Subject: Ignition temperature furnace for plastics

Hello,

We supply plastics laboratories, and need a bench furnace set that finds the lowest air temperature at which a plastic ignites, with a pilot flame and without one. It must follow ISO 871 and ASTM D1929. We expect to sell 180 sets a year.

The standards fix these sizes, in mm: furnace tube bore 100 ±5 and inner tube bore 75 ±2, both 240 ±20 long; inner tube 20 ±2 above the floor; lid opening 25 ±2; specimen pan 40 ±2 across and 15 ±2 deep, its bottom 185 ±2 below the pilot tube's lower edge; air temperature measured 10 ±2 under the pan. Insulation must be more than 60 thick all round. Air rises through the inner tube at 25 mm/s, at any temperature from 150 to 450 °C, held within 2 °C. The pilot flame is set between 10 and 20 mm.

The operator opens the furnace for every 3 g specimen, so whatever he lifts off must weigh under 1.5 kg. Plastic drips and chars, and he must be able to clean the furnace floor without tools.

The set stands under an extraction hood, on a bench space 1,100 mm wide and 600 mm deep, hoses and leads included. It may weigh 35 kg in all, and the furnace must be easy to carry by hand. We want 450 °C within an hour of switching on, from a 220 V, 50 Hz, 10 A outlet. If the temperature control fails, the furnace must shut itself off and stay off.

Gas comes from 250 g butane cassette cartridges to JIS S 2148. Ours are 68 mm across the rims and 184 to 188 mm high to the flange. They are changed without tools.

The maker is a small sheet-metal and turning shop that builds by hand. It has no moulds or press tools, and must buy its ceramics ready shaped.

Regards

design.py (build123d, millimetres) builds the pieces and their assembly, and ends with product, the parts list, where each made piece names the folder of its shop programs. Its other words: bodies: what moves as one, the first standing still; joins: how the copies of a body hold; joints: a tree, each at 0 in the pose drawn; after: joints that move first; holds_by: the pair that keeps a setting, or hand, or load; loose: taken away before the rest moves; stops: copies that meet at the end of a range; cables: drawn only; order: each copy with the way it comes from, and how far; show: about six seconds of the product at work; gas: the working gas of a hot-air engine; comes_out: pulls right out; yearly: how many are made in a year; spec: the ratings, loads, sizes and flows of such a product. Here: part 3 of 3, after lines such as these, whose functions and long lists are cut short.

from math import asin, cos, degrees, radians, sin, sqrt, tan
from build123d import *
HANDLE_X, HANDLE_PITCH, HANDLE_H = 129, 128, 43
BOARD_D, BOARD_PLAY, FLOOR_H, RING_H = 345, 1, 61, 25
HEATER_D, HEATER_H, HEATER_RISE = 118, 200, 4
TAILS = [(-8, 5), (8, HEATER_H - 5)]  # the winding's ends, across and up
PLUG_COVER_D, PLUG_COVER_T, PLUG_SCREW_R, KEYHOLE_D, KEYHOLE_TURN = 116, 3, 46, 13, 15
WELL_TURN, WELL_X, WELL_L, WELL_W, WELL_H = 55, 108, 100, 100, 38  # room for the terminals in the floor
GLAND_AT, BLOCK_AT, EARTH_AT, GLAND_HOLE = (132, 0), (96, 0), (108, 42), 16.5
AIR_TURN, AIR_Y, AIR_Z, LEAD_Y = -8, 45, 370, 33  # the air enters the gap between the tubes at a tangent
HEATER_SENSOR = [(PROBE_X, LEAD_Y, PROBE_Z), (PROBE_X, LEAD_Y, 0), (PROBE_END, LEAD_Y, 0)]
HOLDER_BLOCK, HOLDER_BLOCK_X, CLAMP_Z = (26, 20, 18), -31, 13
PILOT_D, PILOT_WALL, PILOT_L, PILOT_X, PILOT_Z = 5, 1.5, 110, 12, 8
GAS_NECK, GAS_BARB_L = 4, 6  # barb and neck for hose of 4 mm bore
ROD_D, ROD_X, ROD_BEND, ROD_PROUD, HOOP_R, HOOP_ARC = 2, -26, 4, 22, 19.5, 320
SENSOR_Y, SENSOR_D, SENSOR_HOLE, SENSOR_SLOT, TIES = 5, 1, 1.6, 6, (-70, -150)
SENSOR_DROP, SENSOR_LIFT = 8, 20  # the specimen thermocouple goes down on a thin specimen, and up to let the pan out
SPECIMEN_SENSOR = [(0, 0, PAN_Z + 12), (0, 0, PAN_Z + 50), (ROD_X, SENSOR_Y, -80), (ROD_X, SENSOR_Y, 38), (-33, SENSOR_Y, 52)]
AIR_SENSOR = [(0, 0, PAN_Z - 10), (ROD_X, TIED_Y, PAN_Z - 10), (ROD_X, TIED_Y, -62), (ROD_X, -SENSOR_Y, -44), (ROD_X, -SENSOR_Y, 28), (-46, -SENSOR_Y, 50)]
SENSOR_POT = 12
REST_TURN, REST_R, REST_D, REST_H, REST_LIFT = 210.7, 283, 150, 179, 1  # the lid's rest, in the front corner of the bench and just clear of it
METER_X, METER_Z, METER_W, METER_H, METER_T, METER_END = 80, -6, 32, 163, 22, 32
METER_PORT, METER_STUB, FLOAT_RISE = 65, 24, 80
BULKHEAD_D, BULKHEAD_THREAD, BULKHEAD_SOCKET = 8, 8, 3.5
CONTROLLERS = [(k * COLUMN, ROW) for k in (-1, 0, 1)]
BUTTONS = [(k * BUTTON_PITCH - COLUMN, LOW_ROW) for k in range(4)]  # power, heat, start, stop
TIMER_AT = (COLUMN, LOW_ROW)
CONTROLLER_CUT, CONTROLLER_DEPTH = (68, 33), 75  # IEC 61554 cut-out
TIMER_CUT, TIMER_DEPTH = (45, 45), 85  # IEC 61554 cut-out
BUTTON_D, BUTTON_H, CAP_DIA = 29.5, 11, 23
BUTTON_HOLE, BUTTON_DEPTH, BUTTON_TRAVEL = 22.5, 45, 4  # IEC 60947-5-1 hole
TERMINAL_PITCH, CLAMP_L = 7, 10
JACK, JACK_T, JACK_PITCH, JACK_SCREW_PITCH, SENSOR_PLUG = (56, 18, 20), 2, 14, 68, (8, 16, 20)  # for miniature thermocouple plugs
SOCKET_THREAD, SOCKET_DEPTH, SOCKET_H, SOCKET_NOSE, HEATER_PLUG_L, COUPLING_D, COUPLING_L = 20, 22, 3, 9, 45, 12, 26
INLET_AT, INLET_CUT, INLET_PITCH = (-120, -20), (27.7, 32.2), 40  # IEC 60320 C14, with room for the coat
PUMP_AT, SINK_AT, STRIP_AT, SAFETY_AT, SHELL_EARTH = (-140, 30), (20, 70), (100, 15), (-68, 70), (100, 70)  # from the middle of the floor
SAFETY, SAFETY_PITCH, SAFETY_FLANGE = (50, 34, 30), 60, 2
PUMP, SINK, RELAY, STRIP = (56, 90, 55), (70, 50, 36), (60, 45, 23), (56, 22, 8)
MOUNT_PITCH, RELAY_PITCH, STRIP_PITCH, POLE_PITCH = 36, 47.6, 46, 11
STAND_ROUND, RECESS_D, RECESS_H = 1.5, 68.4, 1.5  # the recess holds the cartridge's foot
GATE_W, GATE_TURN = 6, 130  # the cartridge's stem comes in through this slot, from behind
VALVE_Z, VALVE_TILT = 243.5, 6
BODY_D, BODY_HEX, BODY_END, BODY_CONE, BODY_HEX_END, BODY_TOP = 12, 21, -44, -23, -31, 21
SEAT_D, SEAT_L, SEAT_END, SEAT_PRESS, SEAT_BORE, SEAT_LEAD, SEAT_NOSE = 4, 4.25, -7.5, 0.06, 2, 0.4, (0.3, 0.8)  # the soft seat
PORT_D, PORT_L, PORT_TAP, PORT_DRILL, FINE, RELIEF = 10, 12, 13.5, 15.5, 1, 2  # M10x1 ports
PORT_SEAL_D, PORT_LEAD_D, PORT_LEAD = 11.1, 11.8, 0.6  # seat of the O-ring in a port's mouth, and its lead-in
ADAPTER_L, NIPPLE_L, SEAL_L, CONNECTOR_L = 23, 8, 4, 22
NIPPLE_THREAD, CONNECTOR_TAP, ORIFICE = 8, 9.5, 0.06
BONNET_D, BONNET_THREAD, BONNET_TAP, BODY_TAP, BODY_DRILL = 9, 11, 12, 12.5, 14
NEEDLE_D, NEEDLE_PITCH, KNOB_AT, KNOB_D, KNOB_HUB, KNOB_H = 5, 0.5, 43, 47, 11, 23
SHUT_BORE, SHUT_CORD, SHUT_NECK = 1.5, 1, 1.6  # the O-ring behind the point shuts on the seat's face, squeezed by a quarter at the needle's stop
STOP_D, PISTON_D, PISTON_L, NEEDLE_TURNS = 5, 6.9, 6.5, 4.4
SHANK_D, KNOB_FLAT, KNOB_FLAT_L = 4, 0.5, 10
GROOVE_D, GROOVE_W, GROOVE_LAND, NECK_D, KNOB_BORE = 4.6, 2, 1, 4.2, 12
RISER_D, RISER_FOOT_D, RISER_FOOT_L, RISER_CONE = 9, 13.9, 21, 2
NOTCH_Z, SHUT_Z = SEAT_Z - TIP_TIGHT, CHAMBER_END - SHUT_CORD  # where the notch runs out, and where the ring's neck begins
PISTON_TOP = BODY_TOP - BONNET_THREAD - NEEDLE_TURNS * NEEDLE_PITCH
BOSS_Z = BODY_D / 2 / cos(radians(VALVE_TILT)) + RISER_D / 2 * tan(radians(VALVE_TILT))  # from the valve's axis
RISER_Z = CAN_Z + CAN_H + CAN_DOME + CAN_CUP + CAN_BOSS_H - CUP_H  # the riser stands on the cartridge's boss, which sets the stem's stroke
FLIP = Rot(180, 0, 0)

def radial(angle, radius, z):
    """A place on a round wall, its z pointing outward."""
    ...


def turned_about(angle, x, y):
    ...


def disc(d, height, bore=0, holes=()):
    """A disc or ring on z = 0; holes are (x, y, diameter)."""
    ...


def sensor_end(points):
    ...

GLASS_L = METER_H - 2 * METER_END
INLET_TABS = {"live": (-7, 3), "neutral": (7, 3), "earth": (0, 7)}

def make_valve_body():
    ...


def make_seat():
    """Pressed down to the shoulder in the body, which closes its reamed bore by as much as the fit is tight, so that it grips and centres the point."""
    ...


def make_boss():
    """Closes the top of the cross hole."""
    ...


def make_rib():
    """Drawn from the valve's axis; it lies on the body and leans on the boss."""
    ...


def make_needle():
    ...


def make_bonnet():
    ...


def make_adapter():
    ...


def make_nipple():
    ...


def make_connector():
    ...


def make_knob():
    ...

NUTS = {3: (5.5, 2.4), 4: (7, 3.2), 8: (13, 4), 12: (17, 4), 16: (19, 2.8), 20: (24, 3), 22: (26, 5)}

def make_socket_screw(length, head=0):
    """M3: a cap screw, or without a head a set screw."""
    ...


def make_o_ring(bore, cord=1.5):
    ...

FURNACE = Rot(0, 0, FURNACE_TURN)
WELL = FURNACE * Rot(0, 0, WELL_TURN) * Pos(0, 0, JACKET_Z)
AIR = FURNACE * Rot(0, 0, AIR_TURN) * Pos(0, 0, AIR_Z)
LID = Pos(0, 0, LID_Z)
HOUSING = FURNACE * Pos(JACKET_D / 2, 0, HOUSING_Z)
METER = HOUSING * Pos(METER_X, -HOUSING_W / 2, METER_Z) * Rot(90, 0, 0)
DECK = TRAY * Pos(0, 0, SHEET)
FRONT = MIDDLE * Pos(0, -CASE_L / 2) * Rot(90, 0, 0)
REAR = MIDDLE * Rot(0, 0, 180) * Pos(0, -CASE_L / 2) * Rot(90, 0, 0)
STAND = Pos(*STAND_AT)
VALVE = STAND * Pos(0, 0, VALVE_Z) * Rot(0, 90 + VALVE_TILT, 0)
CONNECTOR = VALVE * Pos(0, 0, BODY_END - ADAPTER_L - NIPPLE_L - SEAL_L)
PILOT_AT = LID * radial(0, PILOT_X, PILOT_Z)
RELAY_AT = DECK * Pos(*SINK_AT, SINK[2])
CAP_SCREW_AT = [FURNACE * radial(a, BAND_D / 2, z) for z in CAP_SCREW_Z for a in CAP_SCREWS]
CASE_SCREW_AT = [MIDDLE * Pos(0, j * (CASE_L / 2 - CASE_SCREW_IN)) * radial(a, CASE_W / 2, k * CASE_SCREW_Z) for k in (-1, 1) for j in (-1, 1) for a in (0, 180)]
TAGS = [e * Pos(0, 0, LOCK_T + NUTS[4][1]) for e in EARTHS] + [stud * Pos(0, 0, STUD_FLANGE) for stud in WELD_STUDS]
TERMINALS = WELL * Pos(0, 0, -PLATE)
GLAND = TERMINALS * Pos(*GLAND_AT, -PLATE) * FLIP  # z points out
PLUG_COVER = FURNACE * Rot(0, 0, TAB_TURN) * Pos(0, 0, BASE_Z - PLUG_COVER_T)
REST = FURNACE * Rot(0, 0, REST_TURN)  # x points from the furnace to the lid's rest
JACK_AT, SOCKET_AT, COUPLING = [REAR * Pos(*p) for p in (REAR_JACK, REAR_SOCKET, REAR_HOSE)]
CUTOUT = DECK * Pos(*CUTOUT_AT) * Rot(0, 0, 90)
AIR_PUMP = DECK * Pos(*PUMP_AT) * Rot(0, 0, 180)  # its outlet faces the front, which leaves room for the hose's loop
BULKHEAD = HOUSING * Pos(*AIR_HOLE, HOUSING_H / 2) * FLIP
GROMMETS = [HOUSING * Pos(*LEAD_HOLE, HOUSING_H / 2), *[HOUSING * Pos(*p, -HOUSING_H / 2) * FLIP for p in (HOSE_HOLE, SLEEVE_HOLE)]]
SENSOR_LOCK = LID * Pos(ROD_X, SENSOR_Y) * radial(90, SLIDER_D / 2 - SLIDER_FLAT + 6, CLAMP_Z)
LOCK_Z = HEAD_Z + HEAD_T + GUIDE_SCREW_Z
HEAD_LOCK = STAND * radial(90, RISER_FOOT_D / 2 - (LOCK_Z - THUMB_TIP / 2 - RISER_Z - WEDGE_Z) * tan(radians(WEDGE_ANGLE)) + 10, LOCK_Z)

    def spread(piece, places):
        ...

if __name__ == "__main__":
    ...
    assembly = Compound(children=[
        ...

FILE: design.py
        VALVE * Pos(0, 0, SHUT_Z + SHUT_CORD / 2) * make_o_ring(SHUT_BORE, SHUT_CORD),  # Shut-off O-ring-1
        *spread(make_o_ring(8.5), [VALVE * Pos(0, 0, BODY_END + (RELIEF + PORT_LEAD) / 2 - 0.1 - z) for z in (0, ADAPTER_L)]),  # Port O-ring
        VALVE * make_valve_body(),  # Valve body-1
        STAND * Pos(0, 0, VALVE_Z + BOSS_Z) * make_boss(),  # Valve boss-1
        STAND * Pos(0, 0, VALVE_Z) * Rot(90, 0, 0) * make_rib(),  # Valve rib-1
        VALVE * Pos(0, 0, SEAT_END) * make_seat(),  # Valve seat-1
        VALVE * make_needle(),  # Needle-1
        VALVE * Pos(0, 0, BODY_TOP) * FLIP * make_bonnet(),  # Bonnet-1
        VALVE * Pos(0, 0, KNOB_AT) * make_knob(),  # Gas knob-1
        VALVE * radial(90, SHANK_D / 2 - KNOB_FLAT + 8, KNOB_AT + KNOB_HUB / 2) * make_socket_screw(8),  # Knob set screw-1

        VALVE * Pos(0, 0, BODY_END) * make_adapter(),  # Adapter-1
        VALVE * Pos(0, 0, BODY_END - ADAPTER_L) * make_nipple(),  # Nipple-1
        CONNECTOR * disc(13, SEAL_L, PORT_D),  # Sealing ring-1
        CONNECTOR * make_connector(),  # Hose connector-1
    ])


# Hoses and wiring
def point(place, *xyz):
    return (place * Pos(*xyz)).position


def way(place, *xyz):
    return point(place, *xyz) - place.position


def cable(d, finish, *points, first=(), last=()):
    """A smooth run through points; first and last name the bodies that carry its ends."""
    p = [Vector(q) for q in points]
    ways = [((p[min(k + 1, len(p) - 1)] - p[k]).normalized() if k < len(p) - 1 else Vector()) + ((p[k] - p[k - 1]).normalized() if k else Vector()) for k in range(len(p))]
    bodies = [*first, *["frame"] * (len(p) - len(first) - len(last)), *last]
    return {"d": d, "finish": finish, "through": [[bodies[k], p[k], ways[k].normalized()] for k in range(len(p))]}


def end(place, x, y, z, out=(0, 0, 1), straight=10):
    """A terminal, and a point a little way out from it."""
    return [point(place, x, y, z), point(place, x, y, z) + way(place, *out) * straight]


def wire(colour, start, finish, *via):
    return cable(2, f"{colour} plastic", *start, *via, *finish[::-1])


def controller(k, terminal):
    """Terminals: live, neutral, output + and -, alarm contact twice, thermocouple + and -."""
    return end(FRONT * Pos(*CONTROLLERS[k]), (terminal - 3.5) * TERMINAL_PITCH, 0, -CONTROLLER_DEPTH - 2, (0, 0, -1), 10 + 3 * (terminal // 2 + terminal % 2))


def timer(terminal):
    """Terminals: start twice, stop twice, live, neutral."""
    return end(FRONT * Pos(*TIMER_AT), (terminal - 2.5) * TERMINAL_PITCH, 0, -TIMER_DEPTH - 2, (0, 0, -1), 8 + 3 * terminal)


def button(k, side):
    return end(FRONT * Pos(*BUTTONS[k]), 6 * side, 0, -BUTTON_DEPTH, (0, 0, -1))


def strip(pole, side):
    """Poles: switched live, neutral, heater."""
    return end(DECK * Pos(*STRIP_AT), (pole - 1) * POLE_PITCH, 5.5 * side, STRIP[2] + 3, straight=14)


def relay(i, j):
    """The load is at i = 1, the control at i = -1."""
    return end(RELAY_AT, i * RELAY_PITCH / 2, j * 12.7, 18, straight=14)


def safety(i, j):
    """The contact is at i = 1, the coil at i = -1."""
    return end(DECK * Pos(*SAFETY_AT), 15 * i, 9 * j, SAFETY[2] + 10)


def inlet(name):
    return end(REAR * Pos(*INLET_AT), *INLET_TABS[name], -32, (0, 0, -1))


def pump(side):
    return end(AIR_PUMP, 6 * side, -30, PUMP[2] + 8)


def block(i, j):
    return end(TERMINALS * Pos(*BLOCK_AT), 5.5 * i, 7.5 * j, 12, straight=12)


def cutout(i, j):
    """The contact is at i = 1, the supply at 0, the thermocouple at -1."""
    return end(CUTOUT, 15 * i, 9 * j, SAFETY[2] + 10)


def socket(pole):
    """Poles: live, neutral, earth."""
    return end(SOCKET_AT, *turned_about(120 * pole, 5.5, 0), -SOCKET_DEPTH, (0, 0, -1), 8)

def jack(k, j):
    """Ways: specimen, air, heater, and the heater's second junction."""
    return end(JACK_AT, (1.5 - k) * JACK_PITCH, 4 * j, -JACK[2] - 2, (0, 0, -1), 8)


def plug(k):
    return end(JACK_AT, (1.5 - k) * JACK_PITCH, 0, JACK_T + SENSOR_PLUG[2], straight=8)


def earth(k):
    return end(TAGS[k], 17, 0, 2, (1, 0, 0), 6)


def through(place, reach=8):
    return [point(place, 0, 0, -reach), point(place, 0, 0, reach)]


def coil(k):
    """The spare length of a thermocouple lead, wound up behind the housing."""
    return [(240 + 2 * k + (36 + 6 * k + n / 2) * cos(radians(170 - 60 * n)), 76 + 5 * k + n / 3, 312 - 3 * k + (36 + 6 * k + n / 3) * sin(radians(170 - 60 * n))) for n in range(12)]


SLEEVE = [*through(GROMMETS[2]), (285, 62, 92), (301, 100, 62), (337, 160, 42), (388, 220, 41), (440, 300, 42), (490, 318, 44), point(JACK_AT, 0, 0, 80), point(JACK_AT, 0, 0, 60)]
LEAD_STARTS = [[*end(LID * sensor_end(s), 0, 0, SENSOR_POT - 3, straight=9), (-26, 8 + y, 507), (5, 25 + y, 490 + y), (60, 66 + y, 452), (135, 95 + y, 402), (170, 85 + y, 370)] for s, y in ((SPECIMEN_SENSOR, 3), (AIR_SENSOR, -3))]
LEAD_STARTS += [[*end(AIR * sensor_end(HEATER_SENSOR), 0, 0, SENSOR_POT - 3, straight=9), (236, 34, 362), (226, 66, 356), (196, 84, 340)]]
LEAD_BODIES = [["sensor"] * 3, ["lid"] * 3, []]
PUMP_LOOP = Wire(FilletPolyline(*end(COUPLING, 0, 0, 12 - COUPLING_L, (0, 0, -1), 43), *[point(AIR_PUMP, 20, y, PUMP[2] + 30) for y in (-53, 120)],
                                *end(AIR_PUMP, 0, PUMP[1] / 2 + 2, PUMP[2] / 2, (0, 1, 0), 73)[::-1], radius=28).edges())
ROOF_LOOP = [point(DECK, *p) for p in ((150, 50, 15), (163, 0, 30), (165, -45, 60), (165, -45, 100), (163, 0, 130), (150, 50, 145))]
CORD_END = [point(GLAND, 0, 0, -14), point(GLAND, 0, 0, -20)]
EARTH_LOOP = [point(WELL, *p) for p in ((145, -8, 27), (150, 18, 28), (147, 38, 14))]
TAIL_ENDS = [[point(WELL, 112, 4 * y, 26), point(WELL, 84, 4 * y, 16), *[point(WELL, HEATER_D / 2 + 4, y, z) for z in (WELL_H - 4, FLOOR_H, FLOOR_H + HEATER_RISE + top)]] for y, top in TAILS]

CABLES = [
    cable(7, "#d8d2c8 plastic", point(PILOT_AT, 0, 0, PILOT_L - 2 * GAS_BARB_L), point(PILOT_AT, 0, 0, PILOT_L), (149, -28, 425), (174, -62, 391), (192, -80, 324), (206, -90, 223), (228, -100, 131), (258, -100, 74), (299, -95, 50), (335, -80, 63),
          (351, -50, 113), (342, -25, 216), (342, -5, 311), (355, 5, 393), (374, 12, 425), point(CONNECTOR, 0, 0, -CONNECTOR_L - 10), point(CONNECTOR, 0, 0, -CONNECTOR_L),
          first=["lid"] * 2, last=["head"] * 2),  # gas hose, with a 5 mm ear clip behind each barb
    cable(11, "#bdb4c4 plastic", *end(METER, 0, -METER_PORT, -12, (0, 0, -1), 14), *through(GROMMETS[1], 5), (256, 5, 83), (277, -5, 48), (317, -5, 19), (355, 0, 7), (384, 40, 12), (399, 90, 20), (402, 200, 22), (415, 265, 30),
          (445, 280, 37), *end(COUPLING, 0, 0, COUPLING_L - 12, straight=20)[::-1]),  # air hose from the box
    cable(11, "#bdb4c4 plastic", *[PUMP_LOOP @ (k / 30) for k in range(31)]),  # from the pump, in a service loop that lets the rear panel out by 100
    cable(9, "#bdb4c4 plastic", *end(METER, 0, METER_PORT, -12, (0, 0, -1), 14), *[point(HOUSING, *p) for p in ((72, 8, 48), (66, 16, 18), (72, -4, -8), (86, -22, 12), (88, 2, 46))],
          *end(BULKHEAD, 0, 0, BULKHEAD_THREAD + 2, straight=16)[::-1]),  # flowmeter to air tube, in one loop
    cable(9, "#bdb4c4 plastic", *SLEEVE),  # sleeve of the thermocouple leads
    *[cable(2, "stainless steel", *LEAD_STARTS[k], *coil(k), (192, 78, 318), (199, 58, 338), *through(GROMMETS[0] * Pos(3 * k - 3, 0))[::-1], point(HOUSING, 60, 28, 40), point(HOUSING, 85, 28, -50), *SLEEVE,
            *plug(k)[::-1], first=LEAD_BODIES[k]) for k in range(3)],
    cable(2, "stainless steel", SLEEVE[-1], *plug(3)[::-1]),
    *[cable(1.2, f"{colour} plastic", *jack(k, j), point(DECK, -100 + 3 * k, 100 + 2 * j, 70), point(DECK, -70 + 3 * k, 20 + 2 * j, 145), *controller(k, terminal)[::-1])
      for k in range(3) for colour, j, terminal in (("green", 1, 6), ("white", -1, 7))],
    *[cable(1.2, f"{colour} plastic", *jack(3, j), point(DECK, -75 - 9 * j, 100, 65), point(DECK, -77 - 9 * j, 20, 70), *cutout(-1, j)[::-1]) for colour, j in (("green", 1), ("white", -1))],
    cable(8, "black rubber", CORD_END[0], point(GLAND, 0, 0, 26), (85, 145, 32), (128, 220, 55), (163, 260, 41), (213, 290, 12), (254, 310, 24), (297, 320, 58), (341, 320, 70), (385, 312, 66), (490, 330, 76),
          *end(SOCKET_AT, 0, 0, SOCKET_H + HEATER_PLUG_L, straight=25)[::-1]),  # three silicone cores to the furnace
    wire("brown", inlet("live"), button(0, -1), point(DECK, 60, -20, 50), point(DECK, -90, -55, 35)),
    wire("brown", button(0, 1), strip(0, -1), point(DECK, -60, -50, 30)),
    wire("blue", inlet("neutral"), strip(1, 1), point(DECK, 155, 70, 90)),
    wire("green", inlet("earth"), earth(1)),
    wire("brown", button(0, 1), button(1, -1)),
    *[wire("green", earth(2), earth(k), point(DECK, 130, 60, 45 + 8 * k)) for k in (1, 4)],
    wire("green", earth(2), earth(3), *ROOF_LOOP),  # long enough to lift the roof off and lay it beside the box
    wire("green", end(JACK_AT, -JACK[0] / 2, 0, -JACK[2] / 2, (-1, 0, 0)), earth(1)),  # the leads' braids
    wire("brown", button(1, 1), safety(1, -1)),
    wire("brown", safety(1, 1), relay(1, -1), point(DECK, 0, 80, 85)),
    wire("brown", relay(1, 1), cutout(1, -1), point(DECK, -10, 40, 85)),
    wire("brown", cutout(1, 1), strip(2, -1), point(DECK, -20, 5, 60)),
    *[wire(colour, pump(j), cutout(0, -j)) for colour, j in (("brown", -1), ("blue", 1))],
    wire("brown", socket(0), strip(2, 1), point(DECK, 70, 108, 55)),
    wire("blue", socket(1), strip(1, 1), point(DECK, 72, 104, 48)),
    wire("green", socket(2), earth(1), point(DECK, 20, 115, 40)),
    *[wire(colour, a, b) for colour, k in (("brown", 0), ("blue", 1)) for a, b in (
        (strip(k, -1), timer(4 + k)), (timer(4 + k), controller(2, k)), (controller(2, k), controller(1, k)), (controller(1, k), controller(0, k)), (controller(0, k), pump(2 * k - 1)))],
    wire("brown", controller(1, 0), controller(1, 4)),  # if air or winding overheats, or a thermocouple breaks, an alarm contact drops the safety relay
    wire("brown", controller(1, 5), controller(2, 4)),
    wire("brown", controller(2, 5), safety(-1, -1)),
    wire("blue", safety(-1, 1), pump(1)),
    wire("red", controller(2, 2), relay(-1, -1)),
    wire("black", controller(2, 3), relay(-1, 1)),
    *[wire("grey", button(2 + n // 2, 2 * (n % 2) - 1), timer(n), point(DECK, 65, -42 + 3 * n, 38 + 3 * n)) for n in range(4)],
    wire("brown", CORD_END, block(1, -1)),
    wire("blue", CORD_END, block(1, 1)),
    wire("green", CORD_END, earth(0), *EARTH_LOOP),  # the longest core, so that it is the last to be strained if the cord slips
    *[cable(4, "white ceramic", *block(-1, j), *tail) for j, tail in zip((-1, 1), TAIL_ENDS)],  # the winding's beaded tails, each with a loop of slack
]


# The product
def made(finish, material, *names):
    return {name: {"folder": name.lower().replace(" ", "_"), "material": material, "finish": finish} for name in names}


def bought(name, material, finish, grams, **more):
    return {"bought": name, "material": material, "finish": finish, "grams": grams, **more}


def thread(d, pitch, start, length, male=False):
    return {"male": male, "d": d, "pitch": pitch, "from": start, "to": [*start[:2], start[2] + length]}


def copies(name, last, first=1):
    return [f"{name}-{k}" for k in range(first, last + 1)]


def put(names, come_from=(0, 0, 1), travel=40, **more):
    return {"put": [names] if isinstance(names, str) else names, "from": Vector(come_from), "travel": travel, **more}


def group(name, first, *steps):
    return {"group": name, "steps": [{"put": [first]}, *steps]}


def earthed(k, come_from):
    """Steps that fit tag k, with its washer and nut."""
    return [put(name, come_from, 20) for name in (f"Earth tag-{k}", f"Lock washer-{k + 2}", f"Earth nut-{k + 2}")]


def in_place(name, how):
    return {"put": [name], "in_place": how}


STEEL, BOARD = "stainless steel 304", "calcium silicate ceramic board"
FLOWMETER = "panel flowmeter for air, 0.6 to 6 L/min, with needle valve"
PID = "panel temperature controller 72 x 36, 220 V 3 W, type K input, 12 V output for SSR, alarm relay that latches until switched off"
CLOCK = "digital preset timer 48 x 48, 220 V 3 W, 0.1 s"
LATCHING, MOMENTARY = (f"push button switch 22 mm, {action}, 1 NO, 10 A 250 V" for action in ("latching", "momentary"))
CARTRIDGE = "butane cassette cartridge 250 g, JIS S 2148"
JACK_SET = "miniature type K jack panel, 4 ways with screen contacts, and its plugs"
SOCKET_SET = "screw-locked connector pair, 2 poles and earth, 16 A 250 V, female contacts in the panel half"
BARREL = [thread(22, 1.5, [0, 0, 0], -18, True)]
STANDARD = {
    "TAPPING 4.2x9.5": ["Cap screw", "Housing screw", "Stand screw"], "TAPPING 3.5x9.5": ["Case screw"], "TAPPING 2.9x6.5": ["Cover screw"], "TAPPING 2.9x9.5": ["Bezel screw"],
    "ISO7045 M3x6": ["Block screw"], "ISO7045 M3x8": ["Terminal block screw", "Jack screw"], "ISO7045 M3x12": ["Strip screw"], "ISO10642 M3x8": ["Inlet screw"],
    "ISO7045 M4x8": ["Leg screw", "Terminal cover screw", "Mounting screw", "Relay screw"], "ISO7045 M4x16": ["Earth stud"], "ISO7045 M4x10": ["Foot screw"], "ISO7380 M6x12": ["Handle screw"], "ISO7380 M6x25": ["Grip screw"],
    "ISO4762 M3x8": ["Rod clamp screw"], "ISO4026 M3x5": ["Pilot set screw", "Sensor set screw"], "ISO4026 M3x8": ["Knob set screw"],
    "ISO4032 M3": ["Inlet nut", "Jack nut", "Strip nut"], "ISO4032 M4": ["Earth nut", "Box nut"], "GLAND M16": ["Cable gland"],
}
PIECES = {
    **made("stainless steel", STEEL, "Base plate", "Bottom band", "Jacket", "Top plate", "Top band", "Leg", "Leg plate", "Plug cover", "Air tube", "Collar band", "Collar plate", "Lid band", "Lid plate", "Lid rest", "Rest arm",
           "Pilot tube", "Holder rod", "Specimen pan", "Housing front", "Housing back", "Housing cover", "Stand base", "Post", "Fork", "Head plate", "Riser guide", "Terminal cover", "Sensor slider"),
    **made("stainless steel", "stainless steel 303", "Needle", "Bulkhead"),
    **made("blackened steel", "mild steel S235", "Holder block", "Pilot block"),
    **made("nickel", "brass C360", "Valve body", "Riser", "Valve boss", "Bonnet"),
    **made("nickel", "brass C260", "Valve rib"),
    **made("brass", "brass C360", "Adapter", "Pilot nozzle"),
    **made("#ece8ea paint", "steel DC01", "Lower shell", "Upper shell"),
    **made("#8f8a88 paint", "steel DC01", "Front panel", "Rear panel"),
    **made("#ebe5ec plastic", "ABS V0", "Bezel"),
    **made("aluminium", "aluminium 5052-H32", "Long legend plate", "Short legend plate"),
    **made("white plastic", "acetal (POM)", "Valve seat"),
    **{name: {"bought": size} for size, names in STANDARD.items() for name in names},
    **{name: bought(f"knurled thumb screw M{d} x {length}, GB/T 834", "stainless steel 303", "stainless steel", d + 1, threads=[thread(d, pitch, [0, 0, 0], -length, True)])
       for name, d, pitch, length in (("Plug screw", 4, 0.7, 8), ("Rest screw", 4, 0.7, 8), ("Riser set screw", 4, 0.7, 10), ("Sensor thumb screw", 3, 0.5, 6))},
    **{name: bought(f"thin panel nut M{d}x{pitch}, hexagon {NUTS[d][0]}", "brass", "nickel", 4, threads=[thread(d, pitch, [0, 0, 0], NUTS[d][1])])
       for name, d, pitch in (("Bulkhead nut", 8, 1), ("Flowmeter nut", 12, 1), ("Coupling nut", 12, 1), ("Socket nut", 20, 1.5))},
    "Handle": bought("bow handle, 128 mm centres, M6 bushes", "bakelite", "black plastic", 65, threads=[thread(6, 1, [0, j * HANDLE_PITCH / 2, 0], 13) for j in (-1, 1)]),
    "Lid grip": bought("T handle 70 mm, M6 bush", "bakelite", "black plastic", 35, threads=[thread(6, 1, [0, 0, 0], 13)]),
    "Floor board": bought("refractory floor board 345 x 61, machined to drawing by its supplier", BOARD, "white ceramic", 1400),
    "Top ring": bought("refractory ring 345 x 25, machined to drawing by its supplier", BOARD, "white ceramic", 550),
    "Collar core": bought("refractory stepped ring 195 x 30, machined to drawing by its supplier", BOARD, "white ceramic", 350),
    "Lid core": bought("refractory cover disc 160 x 38.5, machined to drawing by its supplier", BOARD, "white ceramic", 280),
    "Inspection plug": bought("refractory plug 70 x 74, cast to drawing by its supplier", "ceramic", "white ceramic", 260),
    "Furnace tube": bought("porous mullite furnace tube 110 x 100 x 238, air hole made before firing", "ceramic", "white ceramic", 950),
    "Inner tube": bought("porous mullite tube 80 x 75 x 237", "ceramic", "white ceramic", 350),
    "Spacer block": bought("mullite spacer block 12.5 x 30 x 5, cut to drawing by its supplier", "ceramic", "white ceramic", 4),
    "Heater": bought("heating element 220 V 1000 W, nickel-chromium wire in alumina cement", "ceramic", "grey ceramic", 600),
    "Insulation": bought("mineral wool blanket, 128 kg/m3", "mineral wool", "#d9c98f felt", 2200),
    "Gasket": bought("ceramic fibre felt ring 112 x 100 x 5", "ceramic fibre felt", "white felt", 1.5),
    "Packing": bought("ceramic fibre felt ring 87 x 77 x 6", "ceramic fibre felt", "white felt", 1.5),
    "Grip sleeve": bought("stainless spacer sleeve 10 x 6.4 x 15", STEEL, "stainless steel", 5.5),
    "Grip washer": bought("large washer ISO 7093 M6, stainless", STEEL, "stainless steel", 2.8),
    "Heater thermocouple": bought("duplex type K thermocouple, 1.5 mm sheath 270 long, with four-core lead", STEEL, "stainless steel", 5),
    "Specimen thermocouple": bought("type K thermocouple, 1 mm sheath 230 long, with twin lead", STEEL, "stainless steel", 3),
    "Air thermocouple": bought("type K thermocouple, 1 mm sheath 270 long, with twin lead", STEEL, "stainless steel", 3),
    "Tie wire": bought("stainless tie wire 0.6 mm", STEEL, "stainless steel", 0.05),
    "Heater terminal block": bought("ceramic terminal block, 2 poles, 16 A", "ceramic", "white ceramic", 18),
    "Thermal cut-out": bought("electronic thermal cut-out, type K input, opens at 700 C and latches until switched off, 10 A 250 V, supply 220 V 2 W", "pbt", "black plastic", 90),
    "Earth tag": bought("earth ring tag M4, 2.5 mm2", "copper, tinned", "tin", 0.8),
    **{name: bought("toothed lock washer M4, DIN 6798 A", "spring steel", "zinc steel", 0.1) for name in ("Lock washer", "Box washer")},
    "Weld stud": bought("weld stud M4 x 8, ISO 13918 PT", "mild steel S235", "copper plated steel", 0.8, threads=[thread(4, 0.7, [0, 0, 2], 6, True)]),
    "Gland nut": bought("gland locknut M16x1.5, hexagon 19", "brass", "nickel", 3, threads=[thread(16, 1.5, [0, 0, 0], NUTS[16][1])]),
    "Grommet": bought("rubber grommet for a 16 mm hole, 16 x 12, 1.5 mm panel", "rubber", "black rubber", 1.3),
    "Thermocouple jack": bought(JACK_SET, "pa6", "black plastic", 25),
    "Thermocouple plugs": bought(JACK_SET, "pa6", "green plastic", 16),
    "Heater socket": bought(SOCKET_SET, "pa6", "black plastic", 12, threads=[thread(SOCKET_THREAD, 1.5, [0, 0, 0], 8 - SOCKET_DEPTH, True), thread(SOCKET_THREAD, 1.5, [0, 0, SOCKET_H], SOCKET_NOSE, True)]),
    "Heater plug": bought(SOCKET_SET, "pa6", "black plastic", 20, threads=[thread(SOCKET_THREAD, 1.5, [0, 0, 0], SOCKET_NOSE + 1)]),
    "Hose coupling": bought("bulkhead hose coupling M12x1, for 6 mm hose", "brass", "nickel", 18, threads=[thread(COUPLING_D, 1, [0, 0, 0], -8, True)]),
    "Flowmeter frame": bought(FLOWMETER, "aluminium", "aluminium", 65),

    "Flowmeter ends": bought(FLOWMETER, "pa6", "black plastic", 60,
                             threads=[*[thread(12, 1, [0, j * METER_PORT, 0], -10, True) for j in (-1, 1)], thread(5, 0.5, [0, -METER_PORT, METER_T - 5], 10)]),
    "Flowmeter glass": bought(FLOWMETER, "acrylic", "clear", 14),
    "Flowmeter float": bought(FLOWMETER, STEEL, "blackened steel", 0.5),
    "Flowmeter knob": bought(FLOWMETER, "pa6", "black plastic", 4, threads=[thread(5, 0.5, [0, 0, -5], 13, True)]),
    "Rubber foot": bought("rubber foot 20 x 15 with steel washer, for an M4 screw", "rubber", "black rubber", 5),
    "Temperature controller": bought(PID, "abs", "black plastic", 130),
    "Controller digits": bought(PID, "acrylic", "#5c5450 plastic, lit", 0.2),
    "Controller clamp": bought(PID, "abs", "grey plastic", 7),
    "Timer": bought(CLOCK, "abs", "#d6d0c4 plastic", 150),
    "Timer display": bought(CLOCK, "acrylic", "#3f3440 plastic", 1),
    "Timer digits": bought(CLOCK, "acrylic", "#8a2a2a plastic, lit", 0.1),
    "Timer cover": bought(CLOCK, "pc", "clear", 10),
    "Timer clamp": bought(CLOCK, "abs", "grey plastic", 7),
    "Latching switch": bought(LATCHING, "zinc", "chrome", 35, threads=BARREL),
    "Latching switch cap": bought(LATCHING, "pc", "#0f8f5f plastic", 2.5),
    "Timer button": bought(MOMENTARY, "zinc", "chrome", 35, threads=BARREL),
    "Start cap": bought(MOMENTARY, "pc", "#0f8f5f plastic", 2.5),
    "Stop cap": bought(MOMENTARY, "pc", "#c0122a plastic", 2.5),
    "Button nut": bought("panel nut M22x1.5", "pa6", "grey plastic", 2, threads=[thread(22, 1.5, [0, 0, 0], 5)]),
    "Mains inlet": bought("IEC appliance inlet C14, 10 A, with fuse, screwed, 6.3 mm tabs", "pa6", "black plastic", 18),  # the fuse is 6.3 A, in the live pole
    "Air pump": bought("diaphragm air pump 220 V 5 W, 8 L/min", "abs", "grey plastic", 450, threads=[thread(4, 0.7, [i * MOUNT_PITCH / 2, 0, 0], 9) for i in (-1, 1)]),
    "Heat sink": bought("heat sink for a solid state relay, 70 x 50 x 36", "aluminium", "aluminium", 190,
                        threads=[thread(4, 0.7, [i * pitch / 2, 0, z], 8) for i in (-1, 1) for pitch, z in ((MOUNT_PITCH, 0), (RELAY_PITCH, SINK[2] - 8))]),
    "Solid state relay": bought("solid state relay 25 A, 24 to 380 V AC, control 3 to 32 V DC", "white plastic, potted", "white plastic", 103),
    "Safety relay": bought("flanged power relay, 1 NO, 30 A 250 V, coil 220 V 2 W", "pbt", "black plastic", 85),
    "Terminal strip": bought("barrier terminal strip, 3 poles, 15 A 600 V", "pa6", "black plastic", 25),
    "Cartridge": bought(CARTRIDGE, "tinplate steel", "#ee4a10 paint", 320),
    "Cartridge ends": bought(CARTRIDGE, "tinplate steel", "tin", 35),
    **{f"{name} O-ring": {"bought": f"ORING {bore}x1.5", "material": "rubber NBR"} for name, bore in (("Stem", 4), ("Needle", 4.5), ("Port", 8.5))},
    "Shut-off O-ring": {"bought": f"ORING {SHUT_BORE}x{SHUT_CORD}", "material": "rubber NBR"},
    "Gas knob": bought("lobed knob 47 mm, 4 mm brass bush, tapped M3 for a set screw", "bakelite", "black plastic", 25, threads=[{"male": False, "d": 3, "pitch": 0.5, "from": [0, 2, KNOB_HUB / 2], "to": [0, 10, KNOB_HUB / 2]}]),
    "Nipple": bought("hexagon restrictor nipple M10x1, 0.06 mm orifice behind a sintered filter", "brass", "nickel", 16,
                     threads=[thread(PORT_D, FINE, [0, 0, RELIEF], NIPPLE_THREAD - RELIEF, True), thread(PORT_D, FINE, [0, 0, -NIPPLE_L], -SEAL_L - NIPPLE_THREAD, True)]),
    "Sealing ring": bought("PTFE washer 10 x 13 x 4", "PTFE", "white plastic", 0.5),  # a hard washer; the hose connector screws down on it
    "Hose connector": bought("hose tail M10x1 female, for 4 mm hose", "brass", "nickel", 17, threads=[thread(PORT_D, FINE, [0, 0, 0], -CONNECTOR_TAP)]),
}
PIECES["Valve body"]["threads"] = [thread(PORT_D, FINE, [0, 0, BODY_END], PORT_TAP), thread(BONNET_D, FINE, [0, 0, BODY_TOP], -BODY_TAP)]
PIECES["Adapter"]["threads"] = [thread(PORT_D, FINE, [0, 0, RELIEF], PORT_L - RELIEF, True), thread(PORT_D, FINE, [0, 0, -ADAPTER_L], PORT_TAP)]
PIECES["Bonnet"]["threads"] = [thread(BONNET_D, FINE, [0, 0, RELIEF], BONNET_THREAD - RELIEF, True), thread(NEEDLE_D, NEEDLE_PITCH, [0, 0, BONNET_THREAD], -BONNET_TAP)]
PIECES["Bulkhead"]["threads"] = [thread(BULKHEAD_D, FINE, [0, 0, RELIEF], BULKHEAD_THREAD - RELIEF, True)]
PIECES["Needle"]["threads"] = [thread(NEEDLE_D, NEEDLE_PITCH, [0, 0, PISTON_TOP + GROOVE_W], KNOB_AT - PISTON_TOP - GROOVE_W, True)]

ABOVE, BELOW, AHEAD, BEHIND = (0, 0, 1), (0, 0, -1), (0, -1, 0), (0, 1, 0)
OUTWARD, TO_KNOB = way(FURNACE, 1, 0, 0), way(VALVE, 0, 0, 1)
CAPS = {"power": "Latching switch cap-1", "heat": "Latching switch cap-2", "start": "Start cap-1", "stop": "Stop cap-1"}
SENSOR = ["Sensor slider-1", "Specimen thermocouple-1"]

ORDER = [
    group("base", "Base plate-1", put("Bottom band-1")),
    {"put": ["@base"]},
    *[step for k in range(1, 5) for step in (group(f"leg {k}", f"Leg-{k}", put(f"Leg plate-{k}")), put(f"@leg {k}", BELOW))],
    put(copies("Leg screw", 8), BELOW),
    put("Earth stud-1", BELOW), put("Lock washer-1"), put("Earth nut-1"), *earthed(1, ABOVE),
    put("Floor board-1", travel=70), put("Jacket-1", travel=80),
    group("element", "Furnace tube-1", in_place("Heater-1", "wound")),
    put("@element", travel=250), put("Insulation-1", travel=250), put("Top ring-1"),  # the wool is wrapped and packed in layers
    put("Heater thermocouple-1", travel=140),
    group("air", "Air tube-1", put("Bulkhead-1", BELOW)),
    {"put": ["@air"], "path": [way(AIR, 30, 0, 0), [0, 0, 40]]},  # laid in the open channel, and pushed home in sight
    group("top cap", "Top plate-1", put("Top band-1", BELOW), put(copies("Handle", 2)), put(copies("Handle screw", 4), BELOW)),
    put("@top cap"),

    *[put(f"Cap screw-{k + 1}", way(place, 0, 0, 1), 15) for k, place in enumerate(CAP_SCREW_AT)],
    group("terminals", "Terminal cover-1", put("Heater terminal block-1"), put("Terminal block screw-1"), put("Cable gland-1", BELOW), put("Gland nut-1")),
    put("@terminals", BELOW), put(copies("Terminal cover screw", 4) + copies("Plug screw", 3), BELOW),
    group("plug", "Plug cover-1", put("Inspection plug-1")),
    {"put": ["@plug"], "turn": {"at": [0, 0, 0], "axis": BELOW, "angle": KEYHOLE_TURN}, "path": [[0, 0, -76], way(PLUG_COVER, 250, 0, 0)]},
    group("liner", "Inner tube-1", put(copies("Spacer block", 3), BELOW)),
    put("@liner", travel=250), put("Gasket-1"),
    group("collar", "Collar plate-1", put("Collar band-1", BELOW), put("Packing-1", BELOW), put("Collar core-1", BELOW)),
    put("@collar"),
    group("housing", "Housing front-1", put("Housing back-1", way(HOUSING, 0, 1, 0), 100), put("Grommet-1"), put(copies("Grommet", 3, 2), BELOW),
          put([f"Flowmeter {name}-1" for name in ("frame", "ends", "glass", "float", "knob")], way(METER, 0, 0, 1)), put(copies("Flowmeter nut", 2), way(METER, 0, 0, -1), 26)),
    {"put": ["@housing"], "path": [[0, 0, -25], OUTWARD * 120]},
    put(copies("Housing screw", 4), OUTWARD, 15), {"put": ["Bulkhead nut-1"], "path": [[0, 0, -22], OUTWARD * 40]}, put("Housing cover-1", OUTWARD), put(copies("Cover screw", 6), OUTWARD),
    group("pilot", "Pilot tube-1", put("Pilot nozzle-1", (-1, 0, 0))),
    group("lid", "Lid plate-1", put("Lid band-1", BELOW), put(["Holder block-1", "Pilot block-1"]), put(copies("Block screw", 4), BELOW), put("Lid core-1", BELOW),
          put(copies("Lid grip", 2)), *[put(copies(name, 2), BELOW) for name in ("Grip sleeve", "Grip washer", "Grip screw")],
          put("Holder rod-1", BELOW, 60), put("Rod clamp screw-1", (1, 0, 0), 14), put("@pilot", (1, 0, 0)), put("Pilot set screw-1"),
          put("Sensor slider-1", travel=50), in_place("Specimen thermocouple-1", "threaded"),  # brazed into its slider first and cranked last
          in_place("Air thermocouple-1", "threaded"), put("Sensor set screw-1", AHEAD, 10), in_place("Tie wire-1", "tied"), in_place("Tie wire-2", "tied"),
          {"put": ["Specimen pan-1"], "path": [[0, 0, 12], [60, 0, 0]], "aside": {name: [0, 0, SENSOR_LIFT] for name in SENSOR}}, put("Sensor thumb screw-1", BEHIND, 10)),
    put("@lid", travel=200),
    group("rest", "Lid rest-1", put("Rest arm-1", way(REST, -1, 0, 0))),
    {"put": ["@rest"], "path": [[0, 0, -REST_LIFT], way(REST, 100, 0, 0)]}, put(copies("Rest screw", 2), BELOW),
    group("front", "Front panel-1", put("Weld stud-3", BEHIND), *earthed(5, BEHIND), put(copies("Long legend plate", 3) + copies("Short legend plate", 5), AHEAD),
          *[put([f"Temperature controller-{k}", f"Controller digits-{k}"], AHEAD, 90) for k in (1, 2, 3)], put(["Timer-1", "Timer display-1", "Timer digits-1", "Timer cover-1"], AHEAD, 100),
          put(copies("Controller clamp", 3) + ["Timer clamp-1"], BEHIND, 100),
          *[put([switch, cap], AHEAD, 60) for switch, cap in zip(copies("Latching switch", 2) + copies("Timer button", 2), CAPS.values())],
          put(copies("Button nut", 4), BEHIND, 60), put("Bezel-1", AHEAD), put(copies("Bezel screw", 4), BEHIND)),
    group("rear", "Rear panel-1", put(["Mains inlet-1", "Earth stud-2", "Hose coupling-1"], BEHIND), put(["Thermocouple jack-1", "Thermocouple plugs-1"], BEHIND), put(["Heater socket-1", "Heater plug-1"], BEHIND),
          put(copies("Inlet screw", 2) + copies("Jack screw", 2), BEHIND), put([*copies("Inlet nut", 2), *copies("Jack nut", 2), "Socket nut-1", "Coupling nut-1", "Lock washer-2"], AHEAD), put("Earth nut-2", AHEAD), *earthed(2, AHEAD),
          put("Bezel-2", BEHIND), put(copies("Bezel screw", 8, 5), AHEAD)),
    group("roof", "Upper shell-1", put("Weld stud-2", BELOW), *earthed(4, BELOW)),
    group("box", "Lower shell-1", put("Weld stud-1"), *earthed(3, ABOVE), put(["Air pump-1", "Heat sink-1", "Safety relay-1", "Thermal cut-out-1", "Terminal strip-1"]),
          put(copies("Rubber foot", 4) + copies("Box washer", 12, 9), BELOW), put(copies("Foot screw", 4) + copies("Mounting screw", 8) + copies("Strip screw", 2), BELOW),
          put(copies("Box washer", 8)), put(copies("Box nut", 8) + copies("Strip nut", 2)), put("Solid state relay-1"), put(copies("Relay screw", 2)), put("@front", AHEAD, 110),
          # with the roof off, the rear panel stands 50 behind the box and takes its hose and wires from above; it is pushed home on their slack
          {"put": ["@roof"], "path": [[0, 15, 0], [0, 0, 100]]}, put("@rear", BEHIND, 50), *[put(f"Case screw-{k + 1}", way(place, 0, 0, 1), 15) for k, place in enumerate(CASE_SCREW_AT)]),
    put("@box"),
    group("needle", "Needle-1", put("Needle O-ring-1", -TO_KNOB), put("Shut-off O-ring-1", -TO_KNOB), put("Bonnet-1", TO_KNOB, 50)),
    *[group(name.lower(), f"{name}-1", put(f"Port O-ring-{k}", TO_KNOB)) for k, name in ((1, "Adapter"), (2, "Nipple"))],  # each ring goes on its neck over a thimble
    group("valve", "Valve body-1", put("Riser-1", BELOW), put("Valve boss-1"), put("Valve rib-1", (-1, 0, 1)), put("Stem O-ring-1", BELOW), put("Valve seat-1", TO_KNOB), put("@needle", TO_KNOB),  # the bonnet with thread locker
          put("Gas knob-1", TO_KNOB), put("Knob set screw-1", BEHIND), *[put(name, -TO_KNOB) for name in ("@adapter", "@nipple", "Sealing ring-1", "Hose connector-1")]),
    group("stand", "Post-1", put("Fork-1", BELOW, 150), put("Stand base-1", BELOW), put("Head plate-1"), put("Riser guide-1")),
    put("@stand"), put(copies("Stand screw", 3)),
    {"put": ["Cartridge-1", "Cartridge ends-1"], "path": [[0, 0, RECESS_H + 0.5], [*turned_about(GATE_TURN, 100, 0), 0]]},
    put("@valve"), put("Riser set screw-1", BEHIND),
]

product = {
    "name": "Hot-air ignition temperature tester for plastics",
    "yearly": 180,
    "pieces": PIECES,
    "bodies": {
        "frame": [],
        "lid": ["Lid plate-1", "Lid band-1", "Lid core-1", *[copy for name in ("Lid grip", "Grip sleeve", "Grip washer", "Grip screw") for copy in copies(name, 2)],
                "Holder block-1", "Pilot block-1", *copies("Block screw", 4), "Rod clamp screw-1", "Pilot set screw-1",
                "Pilot tube-1", "Pilot nozzle-1", "Holder rod-1", "Specimen pan-1", "Air thermocouple-1", "Sensor set screw-1", *copies("Tie wire", 2)],
        "sensor": SENSOR,
        "sensor lock": ["Sensor thumb screw-1"],
        "head": [*[f"{name}-1" for name in ("Valve body", "Riser", "Valve boss", "Valve rib", "Valve seat", "Stem O-ring", "Bonnet", "Adapter", "Nipple", "Sealing ring", "Hose connector")], *copies("Port O-ring", 2)],
        "head lock": ["Riser set screw-1"],
        "needle": ["Needle-1", "Needle O-ring-1", "Shut-off O-ring-1", "Gas knob-1", "Knob set screw-1"],
        "air knob": ["Flowmeter knob-1"],
        "float": ["Flowmeter float-1"],
        **{name: [cap] for name, cap in CAPS.items()},
    },
    "joins": [
        *[[f"{a}-1", f"{b}-1", "weld"] for a, b in (("Bottom band", "Base plate"), ("Top band", "Top plate"), ("Collar band", "Collar plate"), ("Lid band", "Lid plate"), ("Housing back", "Housing front"),
                                                    ("Fork", "Post"), ("Stand base", "Post"), ("Head plate", "Post"), ("Riser guide", "Head plate"), ("Rest arm", "Lid rest"))],  # TIG
        *[[stud, f"{sheet}-1", "weld"] for stud, sheet in zip(copies("Weld stud", 3), ("Lower shell", "Upper shell", "Front panel"))],
        *[[f"Leg-{k}", f"Leg plate-{k}", "weld"] for k in range(1, 5)],
        *[[spacer, "Inner tube-1", "glue"] for spacer in copies("Spacer block", 3)],  # refractory cement
        *[[f"{a}-1", f"{b}-1", "solder"] for a, b in (("Pilot nozzle", "Pilot tube"), ("Riser", "Valve body"), ("Valve boss", "Valve body"), ("Valve rib", "Valve boss"),
                                                      ("Valve rib", "Valve body"), ("Bulkhead", "Air tube"), ("Sensor slider", "Specimen thermocouple"))],  # silver-brazed with a torch
        *[[f"{a}-1", f"{b}-1", "glue"] for a, b in (("Heater", "Furnace tube"), ("Collar core", "Collar plate"))],  # bedded in refractory cement, good to 1200 C
        ["Valve seat-1", "Valve body-1", "press"],
        *[[plate, "Front panel-1", "glue"] for plate in copies("Long legend plate", 3) + copies("Short legend plate", 5)],
        *[[f"Controller clamp-{k}", f"Temperature controller-{k}", "snap"] for k in (1, 2, 3)],
        *[[f"Controller digits-{k}", f"Temperature controller-{k}", "glue"] for k in (1, 2, 3)],  # built in by the unit's maker
        *[[tie, held, "tie"] for tie in copies("Tie wire", 2) for held in ("Holder rod-1", "Air thermocouple-1")],
        *[[spacer, "Floor board-1", "rests"] for spacer in copies("Spacer block", 3)],
        ["Furnace tube-1", "Floor board-1", "rests"], ["Heater thermocouple-1", "Heater-1", "rests"],
        ["Inspection plug-1", "Plug cover-1", "rests"], ["Gasket-1", "Furnace tube-1", "rests"], ["Collar core-1", "Gasket-1", "rests"], ["Specimen pan-1", "Holder rod-1", "rests"],
    ],
    "joints": [
        {"name": "lid", "type": "slide", "on": "frame", "moves": "lid", "at": LID.position, "axis": ABOVE, "range": [0, 200], "loose": True},  # and is then carried away
        {"name": "sensor lock", "type": "screw", "on": "lid", "moves": "sensor lock", "at": SENSOR_LOCK.position, "axis": BEHIND, "pitch": 0.5, "range": [0, 2520], "comes_out": True},
        {"name": "sensor", "type": "slide", "on": "lid", "moves": "sensor", "at": point(LID, ROD_X, SENSOR_Y, CLAMP_Z), "axis": ABOVE, "range": [-SENSOR_DROP, SENSOR_LIFT],
         "after": {"sensor lock": 120}, "holds_by": ["Sensor thumb screw-1", "Sensor slider-1"]},
        {"name": "head lock", "type": "screw", "on": "frame", "moves": "head lock", "at": HEAD_LOCK.position, "axis": BEHIND, "pitch": 0.7, "range": [0, 2160], "comes_out": True},
        {"name": "head", "type": "slide", "on": "frame", "moves": "head", "at": point(STAND, 0, 0, LOCK_Z), "axis": ABOVE, "range": [0, 20], "comes_out": True,
         "after": {"head lock": 720}, "holds_by": "hand"},  # lifted out to change the cartridge; it sinks back on the boss, and is locked there
        {"name": "gas", "type": "screw", "on": "head", "moves": "needle", "at": VALVE.position, "axis": TO_KNOB, "pitch": NEEDLE_PITCH, "range": [0, 360 * NEEDLE_TURNS], "holds_by": ["Needle O-ring-1", "Valve body-1"]},
        {"name": "air", "type": "screw", "on": "frame", "moves": "air knob", "at": point(METER, 0, -METER_PORT, METER_T), "axis": way(METER, 0, 0, 1), "pitch": 0.5, "range": [0, 1440]},  # held by its own packing
        {"name": "float", "type": "slide", "on": "frame", "moves": "float", "at": point(METER, 0, 2 - GLASS_L / 2, METER_T / 2), "axis": ABOVE, "range": [0, GLASS_L - 4], "holds_by": "load"},
        *[{"name": name, "type": "slide", "on": "frame", "moves": name, "at": point(FRONT, *at, BUTTON_H), "axis": BEHIND, "range": [0, BUTTON_TRAVEL]} for name, at in zip(CAPS, BUTTONS)],  # latches and springs are inside
    ],
    "stops": [{"joint": "gas", "at": 0, "between": ["Needle-1", "Valve body-1"]}, {"joint": "gas", "at": 360 * NEEDLE_TURNS, "between": ["Needle-1", "Bonnet-1"]},
              *[{"joint": "sensor", "at": at, "between": ["Sensor slider-1", "Sensor thumb screw-1"]} for at in (-SENSOR_DROP, SENSOR_LIFT)],
              {"joint": "head", "at": 0, "between": ["Riser-1", "Cartridge ends-1"]}],
    "cables": CABLES,
    "order": ORDER,
    "show": [
        {"move": {"power": BUTTON_TRAVEL, "heat": BUTTON_TRAVEL}, "seconds": 0.4}, {"light": True, "seconds": 0.3}, {"move": {"air": 540, "float": FLOAT_RISE / 2}, "seconds": 1},
        {"move": {"lid": 200, "sensor lock": 120}, "seconds": 1.2}, {"move": {"sensor": SENSOR_LIFT}, "seconds": 0.5}, {"move": {"sensor": 0}, "seconds": 0.5},
        {"move": {"lid": 0, "sensor lock": 0}, "seconds": 1.1}, {"move": {"gas": 580}, "seconds": 1},
        {"move": {"start": BUTTON_TRAVEL}, "seconds": 0.25}, {"move": {"start": 0}, "seconds": 0.25},
    ],
    "spec": {
        "volts": 220, "watts": 1020, "hot": {"Heater-1": 600, "Heater thermocouple-1": 600, "Heater terminal block-1": 70},
        "loads": [*[{"on": handle, "newtons": 200, "way": ABOVE} for handle in copies("Handle", 2)], {"joint": "gas", "newton_metres": 1}, {"in": "Valve body-1", "bar": 7}],
        "flows": [
            {"of": "butane", "bar": 2, "in": point(STAND, 0, 0, RISER_Z + RISER_FOOT_L), "out": point(VALVE, 0, 0, BODY_END - ADAPTER_L), "bore": 0.5, "open": {"gas": 360 * NEEDLE_TURNS}, "shut": {"gas": 0}},  # as far as the restrictor
            {"of": "air", "in": point(BULKHEAD, 0, 0, BULKHEAD_THREAD / 2), "out": point(AIR, 0, AIR_Y, 0), "bore": 2.5},  # through the air tube into the gap
            {"of": "air", "in": point(AIR, 0, AIR_Y, 0), "out": point(LID, 0, 0, -12), "bore": 2.5},  # down the gap and up past the pan
        ],
    },
}
